Hand-over after the visit to the systems house that equips planetary robotics laboratories.

They want a four-wheeled lunar rover prototype for testing driving control on indoor sand beds. They fit their own software and instruments to each client's hall, so they need open data ports and hand access to the computer, without disturbing the tracking markers. One technician must be able to change a failed wheel corner on site with hand tools.

- Quantity: 2 a year.
- Selling price: about EUR 90,000 each.
- Size with wheels straight: at most 1.7 m wide, 1.6 m long and 0.85 m high, aerials included.
- Mass: 80 kg, plus 10 kg of instruments inside.
- Driving: straight, sideways and turning on the spot; at least 0.35 m/s; up 20 degrees of loose sand.
- Parking: holds on 25 degrees with the power off.
- Ground: the front wheel may stand 300 mm above the rear one on one side, and 300 mm below it on the other. All four must stay loaded. Stones pass under the body, so 280 mm must be clear there.
- Measuring: forces and moments in all six directions at every wheel.
- Running time: two hours of mixed driving, about 300 W on average.
- Stopping: by a button on the vehicle and by radio. No single fault may defeat the stop (ISO 13849).
- Surroundings: dry, fine sand; a hall at 10 to 25 °C.

It must fit what the halls have: ceiling cameras that follow six 22 mm reflective markers on adhesive bases, 24 V chargers with MIL-DTL-5015 size 14S plugs, a hoist with a four-leg sling, and wireless LAN at 2.4 and 5 GHz.

Processes and suppliers are open.

The designer's answer:

## What the sand hall asks

The weights add up to 86 kg: wheels 24.2, knuckles with sensors and drives 13.5, beams with steering 15.4, body 33. With instruments that is 96 kg, or 235 N a wheel. Three cases load the structure: two wheels on a diagonal carrying 471 N each, side grip of 0.6 with that, and a 4 g bump of 942 N a wheel.

Climbing 20 degrees takes 942 × sin 20 = 322 N. Sand resistance, taken as 0.2 of the load, adds 177 N. On a 192.5 mm tyre radius that is 24 N m a wheel.

## Keeping four wheels loaded

The ground moves each wheel 150 mm up or down from the mean plane. A spring that keeps half of 235 N at 150 mm droop has a rate of 0.78 N/mm, and sags 300 mm under the standing load. Springs are out.

Instead, each side gets a rigid beam that rocks on the body, with a differential holding the body at the mean angle. The steering axes stand 1044 mm apart, so 300 mm asks for 16.7 degrees between beam and body. I allow 20.

A differential bar with rods would cross the roof, where the cameras look and the lid opens. Mitre gears in a housing under the case leave it free.

## Wheels that swing round a low beam

Driving sideways rules out fixed wheels, so each corner steers. Placing the steering axis over the tyre would cut its torque, but the knuckle's roof would have to clear the 385 mm tyre. That lifts everything above by about 129 mm and puts the aerial tips at 862 mm, above the limit. I place the axis 212 mm inboard of the tyre's middle, and the tips stay at 733.

The wheel then rolls round its axis as it steers. Sand resistance asks 0.2 × 235 × 0.212 = 10 N m, and a 25 degree slope another 21.

The range is 90 degrees outward, for driving sideways, and 70 inward.

The tyre is a 130/70-8 scooter tyre on a rim of two spun 4 mm 6061 halves. A purpose-made metal wheel would be nearer to the Moon, but the price doesn't carry its development at two rovers a year.

## One reducer for eight axes

The price also decides that steering and drive share one last stage: a size 20 strain wave set, 100 to 1, rated 40 N m. Carrier, motor mount, hub nut and clamp are then the same eight times.

- Drive: 0.14 N m × 370 × 0.58 efficiency = 30 N m, against 24 needed on average. At 7800 rpm the wheel turns at 21 rpm, or 0.42 m/s.
- Steering: 0.05 N m × 1400 × 0.58 = 40.6 N m, against 31 needed at an evenly loaded wheel, at 30 degrees a second. A more heavily loaded one can draw twice that for 10 s.

Each motor has a spring-applied brake, good for 60 N m at a wheel and 84 at a steering axis. If two wheels held the whole rover on 25 degrees, they would need 38 and 42.

With its can bare, I estimate the drive winding at 120 °C of its permitted 155 under rated load in a 25 °C hall. That needs a test. The bare can would reach 25 + 23.5 W × 3.5 K/W = 107 °C and burn a hand, so a perforated guard, turned from PA6, stands 11.5 mm off it. The guard holds back some heat, so it stays on for that test, which must also show that it is safe to touch. Its 28 × 20 mm window still lets a fingertip in beside the leads, so a split rubber plug, not yet drawn, has to close it there.

## Bearings and the force sensor

A sensor on the turning axle would need slip rings. It hangs between steering hub and knuckle instead, where it only swings. A bump bends it with 942 × 0.212 = 200 N m, and a diagonal with side grip with 183; it reads to 250.

The steering hub runs in one crossed roller bearing, 60 × 76 × 8. A spaced pair like the wheel's would add about 36 mm to the height of everything above. The wheel hub has that room: two 6812 bearings stand 34 mm apart, and the outboard one carries 4.1 kN in a bump, against a rating of 11.4.

Every actuator's seal runs on a hardened stainless ring, whose flange covers the lip against sand. The carrier's flange lies hard on its housing, so screw preload passes by the bearing.

## Beams, pivots and differential

The beams are 6063 tube, 60 × 40 × 2 and 1150 long, with the cables inside. Flat strips double the top and bottom walls in the middle. Milled inserts keep the tube square at the pivot and the brackets; they are fitted loose, screwed up, and only then caulked with structural polyurethane. I estimate 140 MPa on a diagonal, against 170 at yield, still to be proved by loading. Side grip isn't in that: 283 N at 382 mm below the beam's axis adds 108 N m of twist to the load's 145, so that case has to be worked out first. The 4 g bump is not covered: four times the standing 70 MPa is 280 at a lightening hole's edge, which would yield there.

Each 42CrMo4 spindle runs in two 32006 taper roller bearings with 153.5 mm between their middles. A side's 471 N acts 416 mm outboard of the outer one, which puts 1.3 kN on the inner, and 5.1 in a bump.

The gears are module 3 with 25 teeth. The body, with its centre 100 mm off the pivot, would ask 21 N m of each rocker; I size them for 100. That gives 3.2 kN on each idler's bush, or 10 MPa over 18 × 18 mm. At 20 degrees a lever on each spindle lands on polyurethane buffers.

The cross housing is bolted from laser-cut plates, angles and milled blocks. No piece that we make needs a mould or a casting pattern.

## A case that opens from the front

The case measures 800 × 610 × 265: 2 mm 5052 panels on sawn edge rails and milled corners. Two bulkheads divide it into computer, batteries and drives. The front lid section is a hatch with captive knurled screws. All six markers stand on the fixed lids behind it.

## Stopping, power and cables

Two 25.6 V, 15 Ah batteries hold 768 Wh and give 80 A together; the eight drives peak at 64. Each battery has its own 14S charging socket.

A two-channel safety relay watches two contacts each of the button and the radio receiver. It opens the contactor and, separately, the drives' torque-off line, so a welded contactor doesn't keep the motors running. The brakes then close.

Ten cables leave each side in one loom, potted in the wall's grommet, and enter the beam at its middle. At each corner the three for the knuckle hang in loops: 375 mm of drive cable spans at most 220. The wheel turns endlessly, and no cable goes to it.

## Building it and changing a corner

The order is bottom plate, cross pin and lower idler; both pivots; upper idler, sides and top plate; beams; corners; wheels; then case, batteries and wiring. Dowels go in before screws are tightened, and no hole is cut after joining.

A corner comes off as a unit: five keyed plugs, and four M5 screws reached through 9 mm holes in the beam's inner wall.

## Against the brief

- Width 1531, length 1429, height 733 mm: met.
- Mass 80 kg: missed by about 6 kg. I see no cheap way to shed it; will the buyer take 86, plus an instrument tray?
- Instruments, 10 kg: carried in every load case, but their room is missed. The model has no tray for them, so the buyer must fit them round the leads. One is needed; its place and weight have to be worked out.
- Straight, sideways, on the spot: met. Diagonal headings between 70 and 90 degrees from straight ahead are not available.
- 0.35 m/s: met, 0.42.
- 20 degrees of sand: 24 of 30 N m on average, but the lower wheels carry about a quarter more load and may need all 30; torque and grip to be tested.
- Parking on 25 degrees: brakes met, even on two wheels; grip to be tested.
- 300 mm ground differences: met with the wheels straight, 16.7 of 20 degrees; missed in the tightest turns, where the inner wheels steer in to 646 mm apart and the outer ones out to 1217. With the body at the mean angle, 300 mm then asks for (27.7 + 14.3) / 2 = 21 degrees, and the stop comes at 287 mm. In turns on such ground the controller has to hold the inner wheels to 50 degrees inward, for (24.7 + 14.6) / 2 = 19.7 degrees; that bars radii from 0.49 to 0.93 m, but not turning on the spot.
- 280 mm under the body: met, 321 at the lowest screw heads. The knuckles beside the wheels hang to 132.
- Six-direction measuring: range met; accuracy to be tested.
- Two hours: 2.5 by calculation at 300 W; to be tested.
- Stop with a single fault: designed in; to be validated.
- Sand sealing: to be tested.
- Hall at 10 to 25 °C: drive winding estimated above; the heat in the closed case, which has no fans, is still to be worked out.
- Markers, wireless LAN, data ports, hand access: met, with six 22 mm markers, aerials for 2.4 and 5 GHz, one USB and two LAN sockets, and 566 × 213 mm open above the computer.
- Chargers: 14S sockets fitted, charging not shown. The buyer must say whether pins, current and voltage suit two-pin sockets, 10 A fuses and 8 × 3.65 = 29.2 V.
- Corner change by one technician: possible with hand tools; to be tried.
- Hoisting: four M8 eyes on the beams. A rivet nut that pulls out of the 2 mm wall drops the rover, so 8 mm stainless plates inside the tubes take the eyes instead. Each eye is rated at 80 kg for a straight pull, but a four-leg sling pulls inward, across the rings as drawn. They must be turned into line with its legs or swapped for swivel eyes, and the load at that angle worked out. They still have to pass a proof load.
- Price: not costed; a priced parts list is needed before release. The shared stage, the scooter tyre and the lack of moulds serve it.

Two more weak spots, to be mended before release: the beams can yield at their lightening holes in a 4 g bump, and need doublers there or a thicker tube; and steering has no hard stop. Only the controller keeps the tyre off the beam, so a stop just outside the steering range has to be drawn.

## Next

1. Hoisting and hot motors: put the eyes right and close the guards' windows round the leads, then test. Both hold up release.
2. Weight and room for instruments: settle with the buyer. This holds up release too.
3. Beams, steering stops and price: work out the beams with side grip, strengthen them and prove them by loading; draw the stops; price the parts list. All of these hold up release.
4. Steering in turns: try the limit on 300 mm blocks before delivery, as only 0.3 degrees are left before the buffers. The buyer's own software must keep the same limit, so the manual gives it. Release needn't wait.

design.py (build123d, millimetres) builds the pieces and their assembly, and ends with product, the parts list, where each made piece names the folder of its shop programs. Its other words: bodies: what moves as one, the first standing still; joins: how the copies of a body hold; joints: a tree, each at 0 in the pose drawn; stops: copies that meet at the end of a range; couples: gears, screws, belts and cables; rolls: how it runs on the floor; cables: drawn only; order: each copy with the way it comes from, and how far; show: about six seconds of the product at work; along: threaded on before the wire is fixed; slings: cloth or cord fast to two bodies; yearly: how many are made in a year; spec: the ratings, loads, sizes and flows of such a product; drives: what moves each axis; tools: tool points with their payload; tolerances: datums, sizes and fits that matter, by piece. Part 1 of 4:

FILE: design.py
"""Four-wheeled lunar rover prototype: a case on two rocker beams, with four steered and driven wheels."""

import math
from collections import defaultdict
from functools import cache

from build123d import *


# ---- Axes: x across, y along the beams with the switch panel at -y ----
TYRE_R = 192.5
STEER_X, STEER_Y = 490, 522  # steering axes
TYRE_OFFSET = 212  # steering axis to the middle of the tyre
PIVOT_Z = 382
SPOT_TURN = math.degrees(math.atan2(STEER_Y, STEER_X))  # every axle points at the centre
STEER_OUT, STEER_IN, ROCK = 90, 70, 20  # ranges from straight and level

# ---- Screw holes and fits ----
PITCH = {3: 0.5, 4: 0.7, 5: 0.8, 6: 1, 8: 1.25}
TAP_DRILL = {3: 2.5, 4: 3.3, 5: 4.2, 6: 5, 8: 6.8}
CLEAR = {3: 3.4, 4: 4.5, 5: 5.5, 6: 6.6}
SLIP = 0.02  # a side, off a spigot
DOWEL_PLAY, DOWEL_TRAVEL = 0.03, 1  # a dowel's second hole is reamed so much over size, or is a slot so much longer than wide
EDGE = 0.5  # lead-in chamfer
EDGE_BREAK = 0.3  # on cut edges that a hand or a cable meets
UP, DOWN = (Align.CENTER, Align.CENTER, Align.MIN), (Align.CENTER, Align.CENTER, Align.MAX)
FLIP = Rot(180, 0, 0)


class Round(float):
    """A corner radius in a turned profile, where a plain number is a chamfer."""


def ring(pcd, count, start=0):
    """Points on a bolt circle."""
    angles = [math.radians(start + 360 * k / count) for k in range(count)]
    return [(pcd / 2 * math.cos(a), pcd / 2 * math.sin(a)) for a in angles]


def four(u, v):
    return [(a * u, b * v) for a in (-1, 1) for b in (-1, 1)]


def both(values):
    return sorted({s * v for v in values for s in (-1, 1)})


def flipped(points):
    return [(x, -y) for x, y in points]


def corners(profile):
    """A closed profile's points with chamfers and radii worked in; an arc's end carries its signed radius."""
    out = []
    for before, here, after in zip(profile[-1:] + profile[:-1], profile, profile[1:] + profile[:1]):
        if len(here) == 2:
            out.append(here)
            continue
        p, size = Vector(*here[:2]), here[2]
        a, b = (Vector(*before[:2]) - p).normalized(), (Vector(*after[:2]) - p).normalized()
        rounded = isinstance(size, Round)
        back = size / math.tan(math.radians(a.get_angle(b)) / 2) if rounded else size
        start, end = tuple(p + a * back)[:2], tuple(p + b * back)[:2]
        out += [start, (*end, math.copysign(size, a.cross(b).Z)) if rounded else end]
    return out


def section(profile, plane=Plane.XZ):
    """The face inside a profile."""
    points = corners(profile)
    with BuildSketch(plane) as face:
        with BuildLine():
            for a, b in zip(points, points[1:] + points[:1]):
                RadiusArc(a[:2], b[:2], b[2]) if len(b) == 3 else Line(a[:2], b)
        make_face()
    return face.sketch


def sleeve(bore, outside, low, high, edge=0.3):
    """The profile of a plain ring."""
    return [(bore / 2, low, edge), (outside / 2, low, edge), (outside / 2, high, edge), (bore / 2, high, edge)]


def drill(plane, points, d, depth):
    """Holes into the face that the plane lies on."""
    with Locations(*[plane.location * Pos(*p) for p in points]):
        Cylinder(d / 2, depth, align=DOWN, mode=Mode.SUBTRACT)


def tap(plane, points, m, depth):
    """Blind tapped holes, drilled three pitches deeper than the thread."""
    drill(plane, points, m, depth)
    drill(plane, points, TAP_DRILL[m], depth + 3 * PITCH[m])


def dowel_slots(plane, points, d):
    """The sketch of slots along the plane's x: a dowel bears on their flanks and is free lengthwise."""
    with BuildSketch(plane) as slots:
        with Locations(*points):
            SlotCenterToCenter(DOWEL_TRAVEL, d + DOWEL_PLAY)
    return slots.sketch


def top(z):
    return Plane.XY.offset(z)


def under(z):
    """A face that looks down; its y runs against the piece's."""
    return Plane((0, 0, z), x_dir=(1, 0, 0), z_dir=(0, 0, -1))


def flat_sheet(length, width, t, holes, radius=0):
    """A laser-cut rectangle on z = 0; holes: {diameter: points}."""
    with BuildPart() as sheet:
        with BuildSketch():
            RectangleRounded(length, width, radius) if radius else Rectangle(length, width)
            for d, points in holes.items():
                with Locations(*points):
                    Circle(d / 2, mode=Mode.SUBTRACT)
        extrude(amount=t)
    return sheet.part


def deburred_sheet(*sizes):
    """The same, with its outline broken on both faces."""
    with BuildPart() as sheet:
        add(flat_sheet(*sizes))
        chamfer([edge for face in sheet.faces().filter_by(Plane.XY) for edge in face.outer_wire().edges()], EDGE_BREAK)
    return sheet.part


def channel(width, leg, t, r):
    """The section of a bent channel: its back lies on v = 0, its legs rise."""
    w = width / 2
    return [(-w, leg), (-w, 0, Round(r + t)), (w, 0, Round(r + t)), (w, leg), (w - t, leg), (w - t, t, Round(r)), (t - w, t, Round(r)), (t - w, leg)]


# ---- Strain wave stage, shared by steering and drive: z = 0 is the circular spline's seat, the motor is at +z ----
SPLINE_D, SPLINE_W, SPLINE_PCD, WAVE_D = 70, 7.5, 62, 50.8  # size 20 cup set
CUP_END, CUP_BOSS_TOP, CUP_BOSS, CUP_BORE, CUP_PCD = -21.3, -17, 32, 16, 24  # its flexspline
CUP_ROOM, GENERATOR_TOP, WAVE_RATIO = 53, 12.2, 100
STAGE_D, STAGE_PCD, STAGE_PILOT = 102, 91, 76
CARRIER_TOP, CARRIER_LOW, CARRIER_SPIGOT = 2, -6, 78
BEARING_TOP, HUB_D, HUB_TOP = -9.5, 60, -5.5
SEAL_D, SEAL_OD, SEAL_W = 65, 75, 5
# The carrier's flange lies hard on the housing, so the mounting screws' preload passes by the bearing. A shim, picked to the measured depth, nips the outer rings by 0.01 at most.
# That is 4.6 kN on a steering bearing: its seat keeps its diameter within 0.002 at mid height and 0.015 at the lower edge.
STAGE_FACE, BEARING_SHIM_T, SPIGOT_BORE = CARRIER_LOW, 0.5, 72
SPIGOT_END = BEARING_TOP + BEARING_SHIM_T
CLOSING_HOLES, CLOSING_HEAD_D, CLOSING_SINK = ring(STAGE_PCD, 2, 30), 6.5, 3.5  # two M3 close each actuator before it is mounted
STAGE_DOWEL, STAGE_DOWEL_D, STAGE_DOWEL_L, STAGE_DOWEL_IN = ring(STAGE_PCD, 1, 90), 3, 10, 4.5
SEAL_REACH, FLINGER_GAP, FLINGER_T, FLINGER_D = SEAL_W + 1.5, 0.5, 1.5, 80  # each seal runs on a hardened ring, whose flange keeps the sand off it
RUNNER_L = SEAL_REACH + FLINGER_GAP + FLINGER_T
MOUNT_D, MOUNT_FLANGE, MOUNT_BOSS, MOUNT_CEILING, MOUNT_TOP = 75, 11.5, 55, 19, 25
GUARD_T, GUARD_START, GUARD_SCREW_Z, GUARD_THREAD = 2, 15.5, 21.5, 5  # a drive motor's guard slips on the mount's boss
GUARD_R = MOUNT_BOSS / 2 + SLIP + GUARD_T
GEARHEAD_D, GEARHEAD_PILOT, GEARHEAD_PCD, MOTOR_SHAFT = 30, 16, 24, 9
MOTOR_D, MOTOR_L, ENCODER_D, ENCODER_L = 32, 71, 14, 10
STEER_GEARHEAD_L, DRIVE_GEARHEAD_L = 49, 34
COVER_L, BRAKE_L, DRIVE_BRAKE_D = 4, 14, 48  # a steering motor's brake lies under its rear cover, a drive motor's in front of its gearhead
OUTLET, OUTLET_UP, GLAND_L = (10, 10, 16), 20.5, 3  # clamps the jackets of a drive motor's leads; a steering motor has two glands
NUT_D, NUT_FACE, NUT_SLOT_W, NUT_SLOT_D = 69, 66, 6, 65
CLAMP_T, CLAMP_PILOT_L, CUP_THREAD = 3, 8, 10.5
SPIGOT_D, CLAMP_PILOT_D = CARRIER_SPIGOT - 0.01, CUP_BORE - 0.005  # both h6, drawn at mid band: they centre the circular spline and the flexspline on the output bearing
SHIM_T = 0.15  # friction shim: with it the cup's eight M3 hold 160 N m
CUP_SEAT = CUP_END - SHIM_T
RELIEF_D, RELIEF_DEPTH = 52, 1  # lets the cup's floor flex
HUB_GROOVE = (29.2, -9, -10.5)  # run-out of the M60x1 thread: radius, from, to
SPLINE_HOLES, STAGE_HOLES = ring(SPLINE_PCD, 12), ring(STAGE_PCD, 6)
CUP_HOLES, GEARHEAD_HOLES = ring(CUP_PCD, 8), ring(GEARHEAD_PCD, 4, 45)

CARRIER = [(CUP_ROOM / 2, 0, 0.3), (SPLINE_D / 2, 0), (SPLINE_D / 2, 5, EDGE), (STAGE_PILOT / 2 - SLIP, 5, EDGE), (STAGE_PILOT / 2 - SLIP, CARRIER_TOP),
           (STAGE_D / 2, CARRIER_TOP, EDGE), (STAGE_D / 2, CARRIER_LOW, 0.3), (SPIGOT_D / 2, CARRIER_LOW), (SPIGOT_D / 2, SPIGOT_END, EDGE),
           (SPIGOT_BORE / 2, SPIGOT_END, 0.3), (SPIGOT_BORE / 2, HUB_TOP + 0.5), (CUP_ROOM / 2, HUB_TOP + 0.5, EDGE)]
MOUNT = [(GEARHEAD_PILOT / 2, MOUNT_TOP, EDGE), (MOUNT_BOSS / 2, MOUNT_TOP, 1), (MOUNT_BOSS / 2, MOUNT_FLANGE), (MOUNT_D / 2, MOUNT_FLANGE, EDGE), (MOUNT_D / 2, 5.5, 0.3),
         (SPLINE_D / 2, 5.5, 0.3), (SPLINE_D / 2, SPLINE_W), (CUP_ROOM / 2, SPLINE_W), (CUP_ROOM / 2, SPLINE_W + 1), (23, SPLINE_W + 1), (23, MOUNT_CEILING), (GEARHEAD_PILOT / 2, MOUNT_CEILING, 0.3)]
LOCK_NUT = [(HUB_D / 2, HUB_TOP, EDGE), (NUT_D / 2, HUB_TOP, 0.3), (NUT_D / 2, BEARING_TOP + 1), (NUT_FACE / 2 - 0.5, BEARING_TOP), (HUB_D / 2, BEARING_TOP, EDGE)]
CLAMP = [(4, CLAMP_T, 0.3), (CUP_BOSS / 2, CLAMP_T, 0.3), (CUP_BOSS / 2, 0, EDGE), (CLAMP_PILOT_D / 2, 0), (CLAMP_PILOT_D / 2, -CLAMP_PILOT_L, EDGE), (4, -CLAMP_PILOT_L, 0.3)]
HUB_HEAD = [(CUP_BORE / 2, CUP_SEAT, EDGE), (CUP_ROOM / 2, CUP_SEAT), (CUP_ROOM / 2, HUB_TOP, EDGE), (HUB_D / 2, HUB_TOP, 0.7)]
HOUSING_MOUTH = [(CARRIER_SPIGOT / 2, STAGE_FACE, EDGE), (STAGE_D / 2, STAGE_FACE, 0.3)]
BEARING_SHIM = sleeve(SPIGOT_BORE, CARRIER_SPIGOT - 0.1, 0, BEARING_SHIM_T, 0.05)
RUNNER_BORE = HUB_D + 0.06
RUNNER = [(RUNNER_BORE / 2, 0, 0.3), (SEAL_D / 2, 0, 0.7), (SEAL_D / 2, FLINGER_T - RUNNER_L, Round(FLINGER_GAP)), (FLINGER_D / 2, FLINGER_T - RUNNER_L, 0.3), (FLINGER_D / 2, -RUNNER_L, 0.3), (RUNNER_BORE / 2, -RUNNER_L, EDGE)]


def make_spline_carrier():
    with BuildPart() as carrier:
        revolve(section(CARRIER), Axis.Z)
        drill(top(0), SPLINE_HOLES, 3, -HUB_TOP)
        drill(top(CARRIER_TOP), STAGE_HOLES, CLEAR[4], CARRIER_TOP - CARRIER_LOW)
        drill(top(CARRIER_TOP), CLOSING_HOLES, CLEAR[3], CARRIER_TOP - CARRIER_LOW)
        drill(top(CARRIER_TOP), CLOSING_HOLES, CLOSING_HEAD_D, CLOSING_SINK)
        slot = dowel_slots(top(CARRIER_LOW).rotated((0, 0, 90)), [(y, -x) for x, y in STAGE_DOWEL], STAGE_DOWEL_D)  # radial: the spigot centres, the dowel only clocks
        extrude(slot, CARRIER_TOP - CARRIER_LOW, mode=Mode.SUBTRACT)
    return carrier.part


def make_motor_mount():
    with BuildPart() as mount:
        revolve(section(MOUNT), Axis.Z)
        drill(top(MOUNT_FLANGE), SPLINE_HOLES, CLEAR[3], MOUNT_FLANGE - SPLINE_W)
        drill(top(MOUNT_TOP), GEARHEAD_HOLES, CLEAR[3], MOUNT_TOP - MOUNT_CEILING)
        for x, y in ring(MOUNT_BOSS, 2, 45):
            tap(Plane((x, y, GUARD_SCREW_Z), z_dir=(x, y, 0)), [(0, 0)], 3, GUARD_THREAD)
    return mount.part


def make_motor_guard():
    """In the drive stage's coordinates. The leads leave through the window, which a quarter turn takes to the other side."""
    r, end = GUARD_R - GUARD_T, DRIVE_MOTOR_END + ENCODER_L + 2 + GUARD_T
    with BuildPart() as guard:
        revolve(section([(r, GUARD_START, EDGE), (GUARD_R, GUARD_START, EDGE), (GUARD_R, end, Round(3)), (0, end), (0, end - GUARD_T), (r, end - GUARD_T, Round(1))]), Axis.Z)
        for k, (x, y) in enumerate(ring(2 * GUARD_R, 12, 15)):  # too small for a finger; none beside the window
            drill(Plane((x, y, 0), x_dir=(0, 0, 1), z_dir=(x, y, 0)), [(z, 0) for z in range(48, 133, 14) if z < 100 or k < 9], 10, 4)
        for x, y in ring(2 * GUARD_R, 4, 45):
            drill(Plane((x, y, GUARD_SCREW_Z), z_dir=(x, y, 0)), [(0, 0)], CLEAR[3], 4)
        drill(top(end), ring(34, 8), 8, GUARD_T)
        [(x, y)] = ring(2 * GUARD_R, 1, -45)
        with BuildSketch(Plane((x, y, 0), x_dir=(0, 0, 1), z_dir=(x, y, 0))):
            with Locations((116, 0)):
                RectangleRounded(28, 20, 3)
        extrude(amount=-8, mode=Mode.SUBTRACT)
    return guard.part


def make_hub_nut():
    with BuildPart() as nut:
        revolve(section(LOCK_NUT), Axis.Z)
        with BuildSketch(top(HUB_TOP)):  # slots for the spanner
            with PolarLocations(NUT_SLOT_D / 2, 4):
                Rectangle(NUT_SLOT_W, NUT_SLOT_W, align=(Align.MIN, Align.CENTER))
        extrude(amount=BEARING_TOP - HUB_TOP, mode=Mode.SUBTRACT)
    return nut.part


def make_flexspline_clamp():
    with BuildPart() as clamp:
        revolve(section(CLAMP), Axis.Z)
        drill(top(CLAMP_T), CUP_HOLES, CLEAR[3], CLAMP_T)
    return clamp.part


def make_seal_runner():
    """z = 0 bears on the bearing's inner ring."""
    with BuildPart() as runner:
        revolve(section(RUNNER), Axis.Z)
    return runner.part


def hub_blank(profile):
    """A hub with its thread run-out and the seat of the flexspline."""
    r, start, end = HUB_GROOVE
    with BuildPart() as hub:
        revolve(section(profile), Axis.Z)
        revolve(section([(r, start), (HUB_D, start), (HUB_D, end), (r, end)]), Axis.Z, mode=Mode.SUBTRACT)
        with BuildSketch(top(CUP_SEAT)):
            Circle(RELIEF_D / 2)
            Circle(CUP_BOSS / 2, mode=Mode.SUBTRACT)
        extrude(amount=-RELIEF_DEPTH, mode=Mode.SUBTRACT)
        tap(top(CUP_SEAT), CUP_HOLES, 3, CUP_THREAD)
    return hub.part


# ---- Steering ----
BEAM_W, BEAM_H, BEAM_T, BEAM_L, BEAM_X = 40, 60, 2, 1150, 395
BEAM_LOW = PIVOT_Z - BEAM_H / 2
STEER_STAGE_Z = BEAM_LOW - CARRIER_TOP
SLEW_OD, SLEW_W = 76, 8  # crossed roller bearing
NECK_D, NECK_TOP, NECK_END, NECK_BLEND = 82, -12, -24, 2
REGISTER_FLOOR = BEARING_TOP - 0.3  # clear of the shim
SENSOR_D, SENSOR_H, SENSOR_TOP = 80, 40, -36
SENSOR_PILOT, SENSOR_THREAD, SENSOR_FLOOR = 20, 9.5, 12
SENSOR_HOLES, KNUCKLE_HOLES = ring(50, 4), ring(60, 4, 45)
SENSOR_DOWEL, SENSOR_DOWEL_D, SENSOR_DOWEL_IN, SENSOR_DOWEL_OUT = ring(66, 1, 22.5), 5, 6, 4  # one in each face, between blind holes
ROOF_DOWEL = [(y, -x) for x, y in SENSOR_DOWEL]
SLEW_LOW = BEARING_TOP - SLEW_W
STEER_HOUSING = [*HOUSING_MOUTH, (STAGE_D / 2, NECK_TOP, 1), (NECK_D / 2, NECK_TOP, Round(NECK_BLEND)), (NECK_D / 2, NECK_END, EDGE), (SEAL_OD / 2, NECK_END, EDGE), (SEAL_OD / 2, NECK_END + SEAL_W),
                 (35.5, NECK_END + SEAL_W), (35.5, SLEW_LOW), (SLEW_OD / 2, SLEW_LOW), (SLEW_OD / 2, REGISTER_FLOOR, EDGE), (CARRIER_SPIGOT / 2, REGISTER_FLOOR)]
STEER_HUB = [*HUB_HEAD, (HUB_D / 2, SLEW_LOW - RUNNER_L), (SENSOR_D / 2, SLEW_LOW - RUNNER_L, 0.3), (SENSOR_D / 2, SENSOR_TOP, EDGE), (CUP_BORE / 2, SENSOR_TOP, EDGE)]

BRACKET_W, BRACKET_NOSE, BRACKET_NOSE_H, BRACKET_RIDGE = 100, 54, 20, 19
BRACKET_BACK = BEAM_X + BEAM_W / 2 - STEER_X
BRACKET_BACK_T, BRACKET_WALL, FLOOR_T, BRACKET_CORNER = 8, 3, 6, 6.5
BRACKET_HOLES = four(30, 20)  # along the beam, up from its middle
BRACKET_DOWELS, BRACKET_DOWEL_D, BRACKET_DOWEL_L, BRACKET_DOWEL_IN = [(-30, 0), (30, 0)], 5, 10, 4.5
BRACKET_POCKET = (BRACKET_BACK + BRACKET_BACK_T, BRACKET_NOSE - BRACKET_WALL, BRACKET_W - 2 * BRACKET_WALL)

KNUCKLE_R, KNUCKLE_FACE, KNUCKLE_BACK, KNUCKLE_CHIN, KNUCKLE_BROW = 60, 48, -42, 14, 6
KNUCKLE_TOP = STEER_STAGE_Z + SENSOR_TOP - SENSOR_H - TYRE_R
KNUCKLE_WALL, KNUCKLE_TOP_T, KNUCKLE_CORNER = 4, 8, 10.5
DRIVER_HOLE = 6  # lets a driver reach the sensor screws and lets sand out
DRIVE_STAGE = KNUCKLE_FACE + CARRIER_TOP


def make_steering_housing():
    with BuildPart() as housing:
        revolve(section(STEER_HOUSING), Axis.Z)
        for points, d in ((STAGE_HOLES, 4), (CLOSING_HOLES, 3), (STAGE_DOWEL, STAGE_DOWEL_D)):
            drill(top(STAGE_FACE), points, d, STAGE_FACE - NECK_TOP)
    return housing.part


def make_steering_hub():
    with BuildPart() as hub:
        add(hub_blank(STEER_HUB))
        tap(under(SENSOR_TOP), SENSOR_HOLES, 5, SENSOR_THREAD)
        drill(under(SENSOR_TOP), flipped(SENSOR_DOWEL), SENSOR_DOWEL_D, SENSOR_DOWEL_OUT + 1)
    return hub.part


def make_steering_bracket():
    """x runs outboard from the steering axis, z up from the underside."""
    start, end, width = BRACKET_POCKET
    with BuildPart() as bracket:
        with BuildSketch(Plane.XZ):
            Polygon((BRACKET_BACK, 0), (BRACKET_NOSE, 0), (BRACKET_NOSE, BRACKET_NOSE_H), (BRACKET_BACK + BRACKET_RIDGE, BEAM_H), (BRACKET_BACK, BEAM_H), align=None)
        extrude(amount=BRACKET_W / 2, both=True)
        with BuildSketch(top(FLOOR_T)):
            with Locations(((start + end) / 2, 0)):
                RectangleRounded(end - start, width, BRACKET_CORNER)
        extrude(amount=BEAM_H, mode=Mode.SUBTRACT)
        drill(top(FLOOR_T), [(0, 0)], STAGE_PILOT, FLOOR_T)
        Cone(STAGE_PILOT / 2 + EDGE, STAGE_PILOT / 2, EDGE, align=UP, mode=Mode.SUBTRACT)
        drill(top(FLOOR_T), STAGE_HOLES, CLEAR[4], FLOOR_T)
        drill(Plane((start, 0, BEAM_H / 2), x_dir=(0, 1, 0), z_dir=(1, 0, 0)), BRACKET_HOLES, 5, BRACKET_BACK_T)
        drill(Plane((BRACKET_BACK, 0, BEAM_H / 2), x_dir=(0, 1, 0), z_dir=(-1, 0, 0)), BRACKET_DOWELS, BRACKET_DOWEL_D, BRACKET_DOWEL_IN + 0.5)
    return bracket.part


def knuckle_outline(r, height, corner=0):
    """A U that is round about the axle."""
    with BuildSketch() as outline:
        Circle(r)
        Rectangle(2 * r, height, align=(Align.CENTER, Align.MIN))
        if corner:
            fillet(outline.vertices().group_by(Axis.Y)[-1], corner)
    return outline.sketch


def make_knuckle():
    """z runs outboard along the axle from the steering axis, y up."""
    roof = Plane((0, KNUCKLE_TOP, 0), x_dir=(1, 0, 0), z_dir=(0, 1, 0))
    with BuildPart() as knuckle:
        extrude(top(KNUCKLE_BACK) * knuckle_outline(KNUCKLE_R, KNUCKLE_TOP), KNUCKLE_FACE - KNUCKLE_BACK, dir=(0, 0, 1))
        pocket = knuckle_outline(KNUCKLE_R - KNUCKLE_WALL, KNUCKLE_TOP - KNUCKLE_TOP_T, KNUCKLE_CORNER)
        extrude(top(KNUCKLE_BACK) * pocket, KNUCKLE_FACE - FLOOR_T - KNUCKLE_BACK, dir=(0, 0, 1), mode=Mode.SUBTRACT)
        brow = Vector(0, KNUCKLE_TOP - KNUCKLE_BROW, KNUCKLE_BACK)
        split(bisect_by=Plane(brow, z_dir=(0, KNUCKLE_CHIN - KNUCKLE_BACK, brow.Y + KNUCKLE_R)), keep=Keep.TOP)
        drill(top(KNUCKLE_FACE), [(0, 0)], STAGE_PILOT, FLOOR_T)
        with Locations((0, 0, KNUCKLE_FACE)):
            Cone(STAGE_PILOT / 2, STAGE_PILOT / 2 + EDGE, EDGE, align=DOWN, mode=Mode.SUBTRACT)
        drill(top(KNUCKLE_FACE), STAGE_HOLES, CLEAR[4], FLOOR_T)
        drill(roof, [(0, 0)], SENSOR_PILOT, KNUCKLE_TOP_T)
        drill(roof, KNUCKLE_HOLES, CLEAR[5], KNUCKLE_TOP_T)
        drill(roof, ROOF_DOWEL, SENSOR_DOWEL_D, SENSOR_DOWEL_OUT + 1)
        drill(roof.offset(-KNUCKLE_TOP), [p for p in KNUCKLE_HOLES if p[1] < 0], DRIVER_HOLE, KNUCKLE_R)
    return knuckle.part


# ---- Wheel drive, in the stage's coordinates ----
AXLE_BEARING_OD, AXLE_BEARING_W = CARRIER_SPIGOT, 10  # 6812: one bore takes both bearings and the carrier
AXLE_STEP, AXLE_NOSE_D, AXLE_END = -30, 90, -60
AXLE_LOW = AXLE_END + SEAL_REACH
AXLE_SHOULDER = AXLE_LOW - RUNNER_L
AXLE_THREAD = 8
SPACER_L = BEARING_TOP - AXLE_LOW - 2 * AXLE_BEARING_W
BARREL_D, BARREL_RAMP = 62, 5
TOMMY_Z, TOMMY_D, TOMMY_DEPTH, TOMMY_HOLES = -74, 5, 8, ring(BARREL_D, 4, 45)  # a hook spanner holds the hub here while its nut is tightened
BARREL_BORE, BARREL_FLOOR, RIM_BORE = 30, -40, 36  # the cap's screws clamp through both rim discs
DISC_SEAT, RIM_T = 203, 4  # steering axis to the rim's inner disc
FLANGE_D, FLANGE_T, CAP_THREAD = 150, 8, 15
FLANGE_Z = DRIVE_STAGE - DISC_SEAT
SPIGOT_Z = FLANGE_Z - 2 * RIM_T + 0.5
RIM_PCD, RIM_CLOCK, RIM_BOLT_HOLE, BOLT_POCKET_D, BOLT_POCKET_DEPTH = 123, 15, 8.5, 16, 5
CAP_HOLES, SPARE_HOLES, FLANGE_HOLES = ring(50, 6), ring(90, 4), ring(130, 12)
SPARE_D, FLANGE_HOLE_D = 9, 5
RIM_BOLTS, BOLT_POCKETS = ring(RIM_PCD, 6, RIM_CLOCK), ring(RIM_PCD, 6, -RIM_CLOCK)
AXLE_HOUSING = [*HOUSING_MOUTH, (STAGE_D / 2, AXLE_STEP, 1), (AXLE_NOSE_D / 2, AXLE_STEP), (AXLE_NOSE_D / 2, AXLE_END, 1.5), (SEAL_OD / 2, AXLE_END, EDGE), (SEAL_OD / 2, AXLE_END + SEAL_W),
                (36.5, AXLE_END + SEAL_W), (36.5, AXLE_LOW), (AXLE_BEARING_OD / 2, AXLE_LOW)]
WHEEL_HUB = [*HUB_HEAD, (HUB_D / 2, AXLE_SHOULDER), (SEAL_D / 2, AXLE_SHOULDER, 0.3), (SEAL_D / 2, AXLE_SHOULDER - 2), (BARREL_D / 2, AXLE_SHOULDER - 2 - BARREL_RAMP),
             (BARREL_D / 2, FLANGE_Z + FLANGE_T, Round(6)), (FLANGE_D / 2, FLANGE_Z + FLANGE_T, EDGE), (FLANGE_D / 2, FLANGE_Z, EDGE), (RIM_BORE / 2 - 0.05, FLANGE_Z), (RIM_BORE / 2 - 0.05, SPIGOT_Z, 1), (BARREL_BORE / 2, SPIGOT_Z, EDGE),
             (BARREL_BORE / 2, BARREL_FLOOR), (CUP_BORE / 2, BARREL_FLOOR)]
OUTER_SPACER, INNER_SPACER = sleeve(73, AXLE_BEARING_OD - 0.1, 0, SPACER_L), sleeve(HUB_D + 0.1, 65, 0, SPACER_L)
CAP_D, CAP_T, CAP_BOSS, CAP_PIN, CAP_H = 93, 4, 32, 12, 18
HUB_CAP = [(0, CAP_H), (CAP_PIN / 2, CAP_H, EDGE), (CAP_PIN / 2, CAP_T + 3), (CAP_BOSS / 2, CAP_T + 3, EDGE), (CAP_BOSS / 2, CAP_T), (CAP_D / 2, CAP_T, EDGE), (CAP_D / 2, 0, 0.3),
           (BARREL_BORE / 2 - SLIP, 0), (BARREL_BORE / 2 - SLIP, -4, EDGE), (0, -4)]

# The dished face of each rim half, from its disc outward; the bead seat is that of an 8 inch rim.
# The tyres run at 1 bar in sand, and at 2.5 bar at most. That parts the halves with 12 kN: 134 MPa beside the bolts and 112 in the bend, against 240 at yield. 4 bar by mistake gives 214.
BEAD_R, RIM_BEND = 101.5, 4
OUTER_DISH = [(77, 0), (78, 10), (91, 23), (91.5, 30), (BEAD_R - RIM_T, 36), (BEAD_R - RIM_T, 51), (109.5, 51), (112, 57)]
INNER_DISH = [(80, 0), (91, 11), (91.5, 19), (BEAD_R - RIM_T, 25), (BEAD_R - RIM_T, 41), (109.5, 41), (112, 47)]
VALVE_HOLE, VALVE_L = 11.5, 34  # TR412 stem
VALVE_AT = Rot(0, 0, 45) * Pos((OUTER_DISH[1][0] + OUTER_DISH[2][0]) / 2, 0, (OUTER_DISH[1][1] + OUTER_DISH[2][1]) / 2) * Rot(0, -45, 0)
TYRE_W, TYRE_BEADS, TREAD_DEPTH, TREAD_PITCHES = 127, 92, 5, 40


def make_axle_housing():
    with BuildPart() as housing:
        revolve(section(AXLE_HOUSING), Axis.Z)
        tap(top(STAGE_FACE), STAGE_HOLES, 4, AXLE_THREAD)
        tap(top(STAGE_FACE), CLOSING_HOLES, 3, AXLE_THREAD)
        drill(top(STAGE_FACE), STAGE_DOWEL, STAGE_DOWEL_D, STAGE_DOWEL_IN + 0.5)
    return housing.part


def make_wheel_hub():
    with BuildPart() as hub:
        add(hub_blank(WHEEL_HUB))
        tap(under(FLANGE_Z), CAP_HOLES, 6, CAP_THREAD)
        drill(top(FLANGE_Z + BOLT_POCKET_DEPTH), BOLT_POCKETS, BOLT_POCKET_D, BOLT_POCKET_DEPTH)
        drill(under(FLANGE_Z), SPARE_HOLES, SPARE_D, FLANGE_T)
        drill(under(FLANGE_Z), FLANGE_HOLES, FLANGE_HOLE_D, FLANGE_T)
        for x, y in TOMMY_HOLES:
            drill(Plane((x, y, TOMMY_Z), z_dir=(x, y, 0)), [(0, 0)], TOMMY_D, TOMMY_DEPTH)
    return hub.part


def turned(profile):
    with BuildPart() as part:
        revolve(section(profile), Axis.Z)
    return part.part


def make_outer_spacer():
    return turned(OUTER_SPACER)


def make_inner_spacer():
    return turned(INNER_SPACER)


def make_hub_cap():
    with BuildPart() as cap:
        revolve(section(HUB_CAP), Axis.Z)
        drill(top(CAP_T), CAP_HOLES, CLEAR[6], CAP_T)
    return cap.part


def rim_faces(dish):
    """The dished face and the tyre's face of a rim half, one sheet thickness apart, with their bend radii."""
    line = [Vector(RIM_BORE / 2, 0), *(Vector(*p) for p in dish)]
    ways = [(b - a).normalized() for a, b in zip(line, line[1:])]
    inside, outside = [], []
    for p, a, b in zip(line, ways[:1] + ways, ways + ways[-1:]):
        q, turn = p + Vector(a.Y + b.Y, -a.X - b.X) * (RIM_T / (1 + a.dot(b))), a.cross(b).Z
        radii = [RIM_BEND, RIM_BEND + RIM_T][::1 if turn > 0 else -1]
        for face, point, r in zip((inside, outside), (p, q), radii):
            face.append((point.X, point.Y, Round(r)) if abs(turn) > 1e-6 else (point.X, point.Y))
    return inside, outside


def rim_half(dish, valve=False):
    inside, outside = rim_faces(dish)
    with BuildPart() as rim:
        revolve(section(inside + outside[::-1]), Axis.Z)
        drill(top(0), RIM_BOLTS if valve else BOLT_POCKETS, RIM_BOLT_HOLE, RIM_T)
        drill(top(0), CAP_HOLES, CLEAR[6], RIM_T)
        drill(top(0), SPARE_HOLES, SPARE_D, RIM_T)
        if valve:
            drill(Plane(VALVE_AT).offset(2), [(0, 0)], VALVE_HOLE, RIM_T + 4)
    return rim.part


def make_outer_rim():
    return rim_half(OUTER_DISH, valve=True)


def make_inner_rim():
    return rim_half(INNER_DISH)


def mirrored(half):
    return half + [(r, -z, *rest) for r, z, *rest in half[::-1]]


def tyre_crown(r):
    """Half of the crown, down to the widest line."""
    return [(162, TYRE_W / 2 - (TYRE_R - r) / 5, Round(30)), (r - 11, TYRE_W / 2 - 4, Round(13)), (r, 20, Round(120))]


def make_tyre():
    """One pitch of carcass and tread is modelled; its skin is repeated all round and sewn into one solid."""
    bead, pitch = TYRE_BEADS / 2, 360 / TREAD_PITCHES
    wall = [(BEAD_R, bead - 10), (BEAD_R, bead, 3.6), (112, bead), (117, bead + 6), (138, TYRE_W / 2, Round(40))]
    lining = [(179, 20, Round(100)), (169, 53, Round(12)), (138, 57, Round(30)), (114, bead - 6)]
    carcass = section(mirrored([*lining, *wall, *tyre_crown(TYRE_R - TREAD_DEPTH)]))
    band = section(mirrored([(182, 20), (171, 54), (160, 57), (150, TYRE_W / 2 - 3), *tyre_crown(TYRE_R)]))
    # Tread blocks of one pitch as (degrees round, mm across): a zigzag rib, then a middle block and two shoulder blocks a side.
    rib = [(-4.4, -3), (-2.2, -8), (4.4, -3.5), (4.4, 7.5), (-2.2, 3), (-4.4, 8)]
    middle = [(-6.2, 12), (-4.2, 12), (-2, 7.5), (1.8, 10), (4.2, 22), (5.4, 36), (1.5, 38), (-2.4, 36), (-3.6, 23)]
    side = [middle, [(-2.3, 38), (1.3, 39.8), (1.8, 66), (-1.8, 66)], [(1.9, 39.8), (5.5, 38), (5.9, 66), (2.5, 66)]]
    prisms = []
    for outline in [rib, *side, *[[(-turn - 6.5, -z) for turn, z in block] for block in side]]:
        centre = sum(turn for turn, _ in outline) / len(outline)
        with BuildPart() as prism:
            with BuildSketch(Plane.YZ.offset(145)):
                Polygon(*[((TYRE_R - TREAD_DEPTH - z * z / 280) * math.radians(turn - centre), z) for turn, z in outline], align=None)
            extrude(amount=55, dir=(1, 0, 0))
        prisms += [Rot(0, 0, centre + pitch * k) * prism.part for k in (-1, 0, 1, 2)]
    tread = revolve(band, Axis.Z, pitch)
    sector = revolve(carcass, Axis.Z, pitch) + [block for prism in prisms if (block := tread & prism)]
    ends = [Vector(0, 1, 0), Vector(0, 1, 0).rotate(Axis.Z, pitch)]
    skin = [f for f in sector.faces() if not any(all(abs(Vector(v).dot(n)) < 1e-4 for v in f.vertices()) for n in ends)]
    return Solid(Shell([Rot(0, 0, pitch * k) * f for k in range(TREAD_PITCHES) for f in skin]))


def make_inner_tube():
    """In the outer rim half's coordinates; it lies in the tyre and on the rim's well."""
    mid = TYRE_OFFSET - DISC_SEAT - 2 * RIM_T

    def outline(t):
        half = [(BEAD_R + 0.5 + t, 32 - t, Round(4)), (138, 54 - t, Round(20)), (167 - t, 51 - t, Round(12)), (178 - t, 19, Round(60))]
        return [(r, z + mid, c) for r, z, c in mirrored(half)]

    with BuildPart() as tube:
        revolve(section(outline(0)), Axis.Z)
        with Locations(VALVE_AT):
            Cylinder(VALVE_HOLE / 2 - 0.1, 26, align=DOWN)
            Cone(VALVE_HOLE / 2 - 0.1, 3.8, VALVE_L - 10, align=UP)
            with Locations((0, 0, VALVE_L - 10)):
                Cylinder(4.6, 10, align=UP)  # dust cap
        revolve(section(outline(1.2)), Axis.Z, mode=Mode.SUBTRACT)
    return tube.part


# ---- Rocker beam: x outboard from the tube's middle, y along it ----
LOOM_HOLE, LIGHT_HOLE, LIGHT_HOLES = 50, 32, both((60, 120))
BRANCH_HOLE, BRANCH_Y, HAND_HOLE, KEY_HOLE = 26, 440, 38, 9
EYE_HOLE, EYE_PLATE = 9, (30, 22, 8, {8: [(0, 0)]}, 3)  # the plate lies under the top wall, between the bracket's screws, and is tapped M8
PIVOT_PILOT, PIVOT_PILOT_L, PIVOT_PILOT_EDGE, PIVOT_HOLES = 25, 8.5, 0.3, ring(40, 8, 22.5)
PIVOT_DOWELS, PIVOT_DOWEL_D, PIVOT_DOWEL_L = ring(46, 2), 6, 14  # they carry the rocker's torque
BORE_W, BORE_H = BEAM_W - 2 * BEAM_T, BEAM_H - 2 * BEAM_T  # of raw tube: either may be 0.7 more or less
LINER_L, LINER_W, LINER_T = 600, 34, 2  # a flat strip lies on the tube's top wall and one on its bottom wall, whatever the bore
RIVET_HOLE, RIVET_PITCH, RIVET_ROWS, RIVET_COUNT = 3.3, 27, (-8, 8), 22
RIVET_Y = [RIVET_PITCH * (k - (RIVET_COUNT - 1) / 2) for k in range(RIVET_COUNT)]
RIVETS = [(x, y) for x in RIVET_ROWS for y in RIVET_Y]  # above and below
# Each insert is a plate under the screws, with frames that keep the tube square where the wheel's twist enters and leaves.
# It is 1 smaller than the bore, so it slides into the tightest tube with 0.3 to spare, and it stays loose until pilot, dowels and screws have placed it.
# Only then is the gap round each frame, 1.7 at most, caulked from its chamfer with structural polyurethane until that beads out at the far edge. Nothing is drawn up after the cure.
INSERT_PLAY, FRAME_R, FRAME_EDGE, FRAME_WINDOW_W = 1, 2, 1, 23
FRAME_W = BORE_W - INSERT_PLAY
PIVOT_INSERT_L, PIVOT_INSERT_T, PIVOT_FRAME_T, PIVOT_WINDOW_H, PIVOT_WINDOW_AT = 75, 7, 10, 39, 19
BRACKET_INSERT_ENDS, BRACKET_INSERT_T, BRACKET_FRAME_T, BRACKET_WINDOW_H, BRACKET_WINDOW_AT = (-56, 49), 6, 14, 42, 18.5
PIVOT_INSERT_H, BRACKET_INSERT_H = BORE_H - 2 * LINER_T - INSERT_PLAY, BORE_H - INSERT_PLAY
CLIP_HOLES = [(42, v) for v in both([7.5])]  # the upper one takes the cable clip
BEAM_END_HOLES = [(y + s * STEER_Y, z) for s in (-1, 1) for y, z in BRACKET_HOLES]
BEAM_END_DOWELS, BEAM_END_SLOTS = ([(s * (STEER_Y + y), z) for s in (-1, 1)] for y, z in BRACKET_DOWELS)


def make_beam():
    outer, inner = Plane.YZ.offset(BEAM_W / 2), Plane.YZ.offset(BEAM_T - BEAM_W / 2)
    with BuildPart() as beam:
        with BuildSketch(Plane.XZ):
            Rectangle(BEAM_W, BEAM_H)
            Rectangle(BORE_W, BORE_H, mode=Mode.SUBTRACT)
        extrude(amount=BEAM_L / 2, both=True)
        drill(outer, [(0, 0)], LOOM_HOLE, BEAM_T)
        drill(outer, [(y, 0) for y in LIGHT_HOLES], LIGHT_HOLE, BEAM_T)
        drill(outer, [(y, 0) for y in both([BRANCH_Y])], BRANCH_HOLE, BEAM_T)
        drill(outer, BEAM_END_HOLES, CLEAR[5], BEAM_T)
        drill(outer, BEAM_END_DOWELS, BRACKET_DOWEL_D + DOWEL_PLAY, BEAM_T)
        extrude(dowel_slots(outer, BEAM_END_SLOTS, BRACKET_DOWEL_D), -BEAM_T, mode=Mode.SUBTRACT)
        drill(inner, [(y, 0) for y in both([STEER_Y])], HAND_HOLE, BEAM_T)
        drill(inner, BEAM_END_HOLES, KEY_HOLE, BEAM_T)
        drill(inner, [(0, 0)], PIVOT_PILOT, BEAM_T)
        drill(inner, PIVOT_HOLES, CLEAR[5], BEAM_T)
        extrude(dowel_slots(inner, PIVOT_DOWELS, PIVOT_DOWEL_D), -BEAM_T, mode=Mode.SUBTRACT)
        with Locations(Plane.YZ.offset(-BEAM_W / 2)):
            Cone(PIVOT_PILOT / 2 + PIVOT_PILOT_EDGE, PIVOT_PILOT / 2, PIVOT_PILOT_EDGE, align=UP, mode=Mode.SUBTRACT)
        drill(top(BEAM_H / 2), [(0, y) for y in both([STEER_Y])], EYE_HOLE, BEAM_T)
        drill(top(BEAM_H / 2), RIVETS, RIVET_HOLE, BEAM_H)
        rims = beam.edges().filter_by(GeomType.CIRCLE)
        open_holes = [edge for edge in rims if round(2 * edge.radius) in (LIGHT_HOLE, HAND_HOLE)]
        key_holes = [edge for edge in rims.group_by(Axis.X)[0] if round(2 * edge.radius) == KEY_HOLE]
        mouths = [edge for edge in beam.edges() if round(2 * abs(edge.center().Y)) == BEAM_L]
        chamfer(open_holes + key_holes + mouths, EDGE_BREAK)
    return beam.part


LINER = (LINER_L, LINER_W, LINER_T, {RIVET_HOLE: [(y, x) for x, y in RIVETS]}, 3)


def make_beam_liner():
    """A strip that doubles a wall in the tube's middle; x runs along the beam."""
    return flat_sheet(*LINER)


def make_eye_plate():
    """It takes a lifting eye inside the tube; x runs along the beam."""
    return flat_sheet(*EYE_PLATE)


PIVOT_FRAME, BRACKET_FRAME = ([(u * h / 2, v, Round(FRAME_R)) for u, v in ((-1, 0), (1, 0), (1, FRAME_W), (-1, FRAME_W))] for h in (PIVOT_INSERT_H, BRACKET_INSERT_H))


def lead_in(at, d):
    """The chamfer of a hole in a face that lies on z = 0 and looks down."""
    with Locations(at):
        Cone(d / 2 + EDGE, d / 2, EDGE, align=UP, mode=Mode.SUBTRACT)


def make_pivot_insert():
    """Its back lies on z = 0, and x runs along the beam."""
    with BuildPart() as insert:
        extrude(section(PIVOT_FRAME, Plane.YZ), PIVOT_INSERT_L / 2, both=True)
        chamfer(insert.faces().filter_by(Axis.X).edges(), FRAME_EDGE)
        with BuildSketch(Plane.YZ):
            with Locations((0, PIVOT_WINDOW_AT)):
                SlotOverall(PIVOT_WINDOW_H, FRAME_WINDOW_W)
        extrude(amount=PIVOT_INSERT_L / 2, both=True, mode=Mode.SUBTRACT)
        with Locations((0, 0, PIVOT_INSERT_T)):
            Box(PIVOT_INSERT_L - 2 * PIVOT_FRAME_T, BEAM_H, BEAM_W, align=UP, mode=Mode.SUBTRACT)
        drill(top(PIVOT_INSERT_T), [(0, 0)], PIVOT_PILOT, PIVOT_INSERT_T)
        lead_in((0, 0), PIVOT_PILOT)
        drill(top(PIVOT_INSERT_T), PIVOT_HOLES, CLEAR[5], PIVOT_INSERT_T)
        extrude(dowel_slots(Plane.XY, PIVOT_DOWELS, PIVOT_DOWEL_D), PIVOT_INSERT_T, mode=Mode.SUBTRACT)
    return insert.part


def make_bracket_insert():
    """Its back lies on z = 0, and x runs from the steering axis toward the beam's mouth."""
    (start, end), (hole, slot) = BRACKET_INSERT_ENDS, BRACKET_DOWELS
    with BuildPart() as insert:
        extrude(section(BRACKET_FRAME, Plane.YZ.offset(start)), end - start, dir=(1, 0, 0))
        chamfer(insert.faces().sort_by(Axis.X)[0].edges(), FRAME_EDGE)
        with BuildSketch(Plane.YZ.offset(start)):
            with Locations((0, BRACKET_WINDOW_AT)):
                SlotOverall(BRACKET_WINDOW_H, FRAME_WINDOW_W)
        extrude(amount=BRACKET_FRAME_T, mode=Mode.SUBTRACT)
        with Locations((start + BRACKET_FRAME_T, 0, BRACKET_INSERT_T)):
            Box(end - start, BEAM_H, BEAM_W, align=(Align.MIN, Align.CENTER, Align.MIN), mode=Mode.SUBTRACT)
        for points, d in ((BRACKET_HOLES, CLEAR[5]), ([hole], BRACKET_DOWEL_D + DOWEL_PLAY), (CLIP_HOLES, 5)):
            drill(top(BRACKET_INSERT_T), points, d, BRACKET_INSERT_T)
        lead_in(hole, BRACKET_DOWEL_D + DOWEL_PLAY)
        extrude(dowel_slots(Plane.XY, [slot], BRACKET_DOWEL_D), BRACKET_INSERT_T, mode=Mode.SUBTRACT)
    return insert.part


# ---- Cross housing and differential: round pieces have z along the pivot axis, 0 at the rover's middle ----
CASE_W, CASE_L, CASE_H, CASE_Z = 610, 800, 265, 429
HOUSING_LOW, HOUSING_IN, PLATE_T, SIDE_T = 327, 92, 6, 4
SIDE_LEG, SIDE_LOW, FOOT_ROW, FOOT_PITCH, FOOT_COUNT = 18, HOUSING_LOW - SIDE_T, 40, 27, 22  # the sides are angles, screwed up into the bottom plate
HOUSING_END, END_T, WING, WING_H, END_FOOT = 303, 8, 108, 15, 52
BLOCK_T, BLOCK_LIP, BLOCK_LIP_D, INNER_BLOCK = 20, 3, 48, 124
OUTER_BLOCK = HOUSING_END - END_T
BLOCK_TOP, BLOCK_LOW = CASE_Z - PLATE_T - PIVOT_Z, HOUSING_LOW + PLATE_T - PIVOT_Z
BLOCK_X = both((INNER_BLOCK + BLOCK_T / 2, OUTER_BLOCK - BLOCK_T / 2))
SIDE_SCREWS, CAP_SCREWS, DOWELS, END_SCREWS = (28, 5, -18, -41), (-27, 27), (-12, 12), four(24, 24)
SIDE_THREAD, CAP_SCREW_THREAD, END_THREAD, DOWEL_DEPTH, END_SINK = 9.5, 7.5, 10.5, 7, 5
TAPER_D, TAPER_OD, TAPER_W, TAPER_CUP_W = 30, 55, 17, 13  # 32006
TAPER_SINK = 0.5  # the outer bearing, up to 0.2 over width by ISO 492, lies so far under its block's face and turns clear of the end plate
SPINDLE_SHOULDER = OUTER_BLOCK - TAPER_SINK
SPINDLE_NECK, SPINDLE_SEAL_OD, SPINDLE_SEAL_W, SPINDLE_FLANGE_D, SPINDLE_FLANGE_T = 35, 47, 7, 60, 8
SPINDLE_SEAL_BACK, END_HEAD_D = 43, 10
SPINDLE_START, SPINDLE_END, KM_W, KM_SCREW_Z = 113, BEAM_X - BEAM_W / 2, 9, 5.5
SPINDLE_GROOVE = (13.9, 122.5, 125)  # run-out of the M30x1.5 thread
# Each half shaft slips into its spindle wet with retaining compound. It is turned by its keyway, which lies in line with its cross hole, until the stop pin passes; then it sets without play.
SHAFT_D, TAIL_D, TAIL_PLAY, TAIL_END = 28, 20, 0.04, 176
GEAR_MODULE, GEAR_TEETH, GEAR_FACE, GEAR_BORE, GEAR_HUB, GEAR_BACK, IDLER_BACK = 3, 25, 17, 25, 45, 64, 41
GEAR_FRONT, KEY_W, KEY_H, KEY_L, KEY_SINK, KEY_AT = 27, 8, 7, 32, 4, 46  # DIN 6885
BACKLASH, GEAR_SHIM_T = 0.08, 0.5  # set by a shim behind each of the four gears: the case has 0.12 degrees of free pitch
HUB_SCREW_Z = 53  # a set screw takes up the key's play
CLIP_GROOVE = (11.95, GEAR_FRONT - 1.3, GEAR_FRONT)  # DIN 471, 25
CROSS_PIN_D, CROSS_PIN_END, BUSH_OD, BUSH_L, BUSH_FLANGE_D, BUSH_FLANGE_T = 18, 16, 24, 18, 30, 3
SEAT_D, SEAT_T, SEAT_SPIGOT, SEAT_SPIGOT_L, SEAT_HOLES = 64, 4.5, 36, 2.5, ring(50, 4, 45)
UPPER_SEAT_D, UPPER_SEAT_SPIGOT, UPPER_SEAT_HOLES = 96, 72, ring(84, 4, 45)  # the hole for its spigot clears the idler's back by 2
STOP_X, STOP_PIN_D, BUFFER_Y, BUFFER_D, BUFFER_H, BUFFER_STUD = 161, 8, 30, 30, 10, 10

LEVER_W, LEVER_FACE, LEVER_TIP, LEVER_BORE, LUG_L = 30, 19, 44.5, TAPER_D + 2 * SLIP, 33
LUG_GAP = 2 * (LEVER_FACE + BUFFER_H)
RING_X, RING_D, RING_W, SET_SCREW_L, READER_HOLES, READER_WAY = 74, 54, 10, 8, (-14, 14), (56, 33)  # rocker encoder
SPINDLE_BORE, BORE_STEP = 19, 240
THRUST = IDLER_BACK + BUSH_FLANGE_T + GEAR_SHIM_T
SPINDLE = [(TAIL_D / 2, SPINDLE_START, EDGE), (TAPER_D / 2, SPINDLE_START, 1), (TAPER_D / 2, SPINDLE_SHOULDER), (SPINDLE_NECK / 2, SPINDLE_SHOULDER, 0.7), (SPINDLE_NECK / 2, SPINDLE_END - SPINDLE_FLANGE_T),
           (SPINDLE_FLANGE_D / 2, SPINDLE_END - SPINDLE_FLANGE_T, EDGE), (SPINDLE_FLANGE_D / 2, SPINDLE_END, EDGE), (PIVOT_PILOT / 2 - SLIP, SPINDLE_END),
           (PIVOT_PILOT / 2 - SLIP, SPINDLE_END + PIVOT_PILOT_L, 1), (SPINDLE_BORE / 2, SPINDLE_END + PIVOT_PILOT_L, EDGE), (SPINDLE_BORE / 2, TAIL_END + 2), (TAIL_D / 2, TAIL_END + 2)]
TAIL_R = (TAIL_D - TAIL_PLAY) / 2
HALF_SHAFT = [(0, GEAR_FRONT - 5), (GEAR_BORE / 2 - 0.01, GEAR_FRONT - 5, 1), (GEAR_BORE / 2 - 0.01, GEAR_BACK + GEAR_SHIM_T), (SHAFT_D / 2, GEAR_BACK + GEAR_SHIM_T, 0.3),
              (SHAFT_D / 2, SPINDLE_START, EDGE), (TAIL_R, SPINDLE_START), (TAIL_R, TAIL_END, 1), (0, TAIL_END)]
LEVER_APEX = LEVER_FACE / math.cos(math.radians(ROCK))
LEVER_END = LEVER_APEX - LEVER_TIP * math.tan(math.radians(ROCK))
LEVER = [(LEVER_TIP, -LEVER_END, Round(1)), (LEVER_TIP, LEVER_END, Round(1)), (0, LEVER_APEX, Round(LEVER_FACE)),
         (-LEVER_TIP, LEVER_END, Round(1)), (-LEVER_TIP, -LEVER_END, Round(1)), (0, -LEVER_APEX, Round(LEVER_FACE))]
PIN_R, PIN_PLAY = CROSS_PIN_D / 2 - SLIP, 0.5  # its end play takes up the plates' thickness
CROSS_PIN = [(0, THRUST + 7), (CROSS_PIN_END / 2 - 0.01, THRUST + 7, EDGE), (CROSS_PIN_END / 2 - 0.01, THRUST - PIN_PLAY), (PIN_R, THRUST - PIN_PLAY, 0.3), (PIN_R, -THRUST, 0.3),
             (CROSS_PIN_END / 2 - 0.01, -THRUST), (CROSS_PIN_END / 2 - 0.01, -THRUST - 7, EDGE), (0, -THRUST - 7)]
PIN_SEAT, UPPER_SEAT = ([(CROSS_PIN_END / 2, SEAT_T, 0.4), (d / 2, SEAT_T, EDGE), (d / 2, 0, 0.3), (spigot / 2 - SLIP, 0), (spigot / 2 - SLIP, -SEAT_SPIGOT_L, EDGE), (CROSS_PIN_END / 2, -SEAT_SPIGOT_L, 0.4)]
                        for d, spigot in ((SEAT_D, SEAT_SPIGOT), (UPPER_SEAT_D, UPPER_SEAT_SPIGOT)))
END_OUTLINE = [(-WING, BLOCK_TOP), (-WING, BLOCK_TOP - WING_H), (-END_FOOT, SIDE_LOW - PIVOT_Z), (END_FOOT, SIDE_LOW - PIVOT_Z), (WING, BLOCK_TOP - WING_H), (WING, BLOCK_TOP)]
BATTERY_X, BATTERY, STRAP_X, STRAP_W, STRAP_FOOT_Y, STRAP_FOOT = 155, (170, 130, 125), 55, 25, 85, 97
STRAP_HOLES = [(x, y) for x in both((BATTERY_X - STRAP_X, BATTERY_X + STRAP_X)) for y in both([STRAP_FOOT_Y])]
SCREW_LINE, MIDDLE_SCREW_Y = 15, 95  # of the case's rails
CASE_SCREWS = four(CASE_W / 2 - SCREW_LINE, MIDDLE_SCREW_Y)  # hold the lower rails to the housing
IMU_AT, IMU_HOLES = (0, -70), [(-24, -70), (24, -70)]
BLOCK_CAP_HOLES = [(x, y) for x in BLOCK_X for y in CAP_SCREWS]
BLOCK_DOWELS, BLOCK_SLOTS = ([(x, y) for x in BLOCK_X] for y in DOWELS)  # in the bottom plate each block has a round hole and a slot
READER_SCREWS = [(RING_X, y) for y in READER_HOLES]
SIDE_H = BLOCK_TOP + PIVOT_Z - SIDE_LOW
SIDE_ANGLE = [(0, 0), (SIDE_H, 0), (SIDE_H, SIDE_T), (SIDE_T, SIDE_T), (SIDE_T, SIDE_LEG), (0, SIDE_LEG)]
SIDE_HOLES = [(x, z + PIVOT_Z - SIDE_LOW) for x in BLOCK_X for z in SIDE_SCREWS]
FOOT_X, FOOT_IN = [FOOT_PITCH * (k - (FOOT_COUNT - 1) / 2) for k in range(FOOT_COUNT)], HOUSING_IN / 2 + SIDE_T - FOOT_ROW
FOOT_SCREWS = [(x, y) for x in FOOT_X for y in both([FOOT_ROW])]
LEAD_HOLE, WAY_D = 20, 26  # for a grommet, and room for its lip
HOUSING_TOP = (2 * HOUSING_END, 2 * WING, PLATE_T, {CLEAR[4]: BLOCK_CAP_HOLES, CLEAR[3]: CASE_SCREWS, UPPER_SEAT_SPIGOT: [(0, 0)], WAY_D: [READER_WAY], 4: UPPER_SEAT_HOLES, 5: STRAP_HOLES, 3: IMU_HOLES}, 0)
HOUSING_BOTTOM = (2 * OUTER_BLOCK, HOUSING_IN, PLATE_T, {CLEAR[4]: BLOCK_CAP_HOLES, SEAT_SPIGOT: [(0, 0)], CLEAR[3]: READER_SCREWS, 4: SEAT_HOLES, 4 + DOWEL_PLAY: BLOCK_DOWELS, 3: FOOT_SCREWS}, 0)
SINK_D = 9  # ISO 10642 M4


def countersink(z, points):
    with Locations(*[(x, y, z) for x, y in points]):
        Cone(CLEAR[4] / 2, SINK_D / 2, (SINK_D - CLEAR[4]) / 2, align=DOWN, mode=Mode.SUBTRACT)


def make_housing_top():
    with BuildPart() as plate:
        add(deburred_sheet(*HOUSING_TOP))
        countersink(PLATE_T, BLOCK_CAP_HOLES)
    return plate.part


def make_housing_bottom():
    with BuildPart() as plate:
        add(deburred_sheet(*HOUSING_BOTTOM))
        chamfer([edge for edge in plate.edges().filter_by(GeomType.CIRCLE) if round(2 * edge.radius) == SEAT_SPIGOT], EDGE_BREAK)
        extrude(dowel_slots(Plane.XY.rotated((0, 0, 90)), [(y, -x) for x, y in BLOCK_SLOTS], 4), PLATE_T, mode=Mode.SUBTRACT)
        below = plate.edges().group_by(Axis.Z)[0]
        chamfer([edge for edge in below if any((edge.center() - Vector(p)).length < 4 for p in BLOCK_DOWELS + BLOCK_SLOTS)], EDGE_BREAK)  # leads the dowels in
    return plate.part


def make_housing_side():
    """The angle's heel lies on the x axis; y is up, and z points into the housing."""
    with BuildPart() as angle:
        extrude(section(SIDE_ANGLE, Plane.YZ), OUTER_BLOCK, both=True)
        drill(top(SIDE_T), SIDE_HOLES, CLEAR[4], SIDE_T)
        drill(Plane.XZ, [(x, FOOT_IN) for x in FOOT_X], CLEAR[3], SIDE_T)
    return angle.part


def block_blank(length, sink=0):
    """The bearing goes in at z = 0; y is up."""
    mid = -BLOCK_T / 2
    with BuildPart() as block:
        with Locations((0, (BLOCK_TOP + BLOCK_LOW) / 2)):
            Box(HOUSING_IN, BLOCK_TOP - BLOCK_LOW, length, align=DOWN)
        drill(top(0), [(0, 0)], BLOCK_LIP_D, BLOCK_T)
        drill(top(0), [(0, 0)], TAPER_OD, BLOCK_T - BLOCK_LIP + sink)
        Cone(TAPER_OD / 2, TAPER_OD / 2 + EDGE, EDGE, align=DOWN, mode=Mode.SUBTRACT)
        for s in (-1, 1):
            tap(Plane((s * HOUSING_IN / 2, 0, mid), x_dir=(0, 1, 0), z_dir=(s, 0, 0)), [(y, 0) for y in SIDE_SCREWS], 4, SIDE_THREAD)
        for y, s in ((BLOCK_TOP, 1), (BLOCK_LOW, -1)):
            tap(Plane((0, y, mid), x_dir=(1, 0, 0), z_dir=(0, s, 0)), [(x, 0) for x in CAP_SCREWS], 4, CAP_SCREW_THREAD)
        drill(Plane((0, BLOCK_LOW, mid), x_dir=(1, 0, 0), z_dir=(0, -1, 0)), [(x, 0) for x in DOWELS], 4, DOWEL_DEPTH)
    return block.part


def make_bearing_block():
    with BuildPart() as block:
        add(block_blank(BLOCK_T, TAPER_SINK))
        tap(top(0), END_SCREWS, 5, END_THREAD)
    return block.part


def make_stop_block():
    """The inner bearing's block, with a lug above and a lug below the stop lever."""
    with BuildPart() as block:
        add(block_blank(BLOCK_T + LUG_L))
        with Locations((0, 0, -BLOCK_T)):
            Box(HOUSING_IN, LUG_GAP, LUG_L, align=DOWN, mode=Mode.SUBTRACT)
        drill(Plane.XZ.offset(-BLOCK_LOW), [(x, INNER_BLOCK - STOP_X) for x in both([BUFFER_Y])], 8, BLOCK_TOP - BLOCK_LOW)
    return block.part


def make_stop_lever():
    """Its faces lie level when the rocker stands at the end of its range."""
    with BuildPart() as lever:
        extrude(section(LEVER, Plane.XY), LEVER_W, dir=(0, 0, -1))
        drill(top(0), [(0, 0)], LEVER_BORE, LEVER_W)
        Cone(LEVER_BORE / 2, LEVER_BORE / 2 + EDGE, EDGE, align=DOWN, mode=Mode.SUBTRACT)
        drill(Plane.ZX.offset(LEVER_APEX), [(-LEVER_W / 2, 0)], STOP_PIN_D, 2 * LEVER_APEX)
    return lever.part
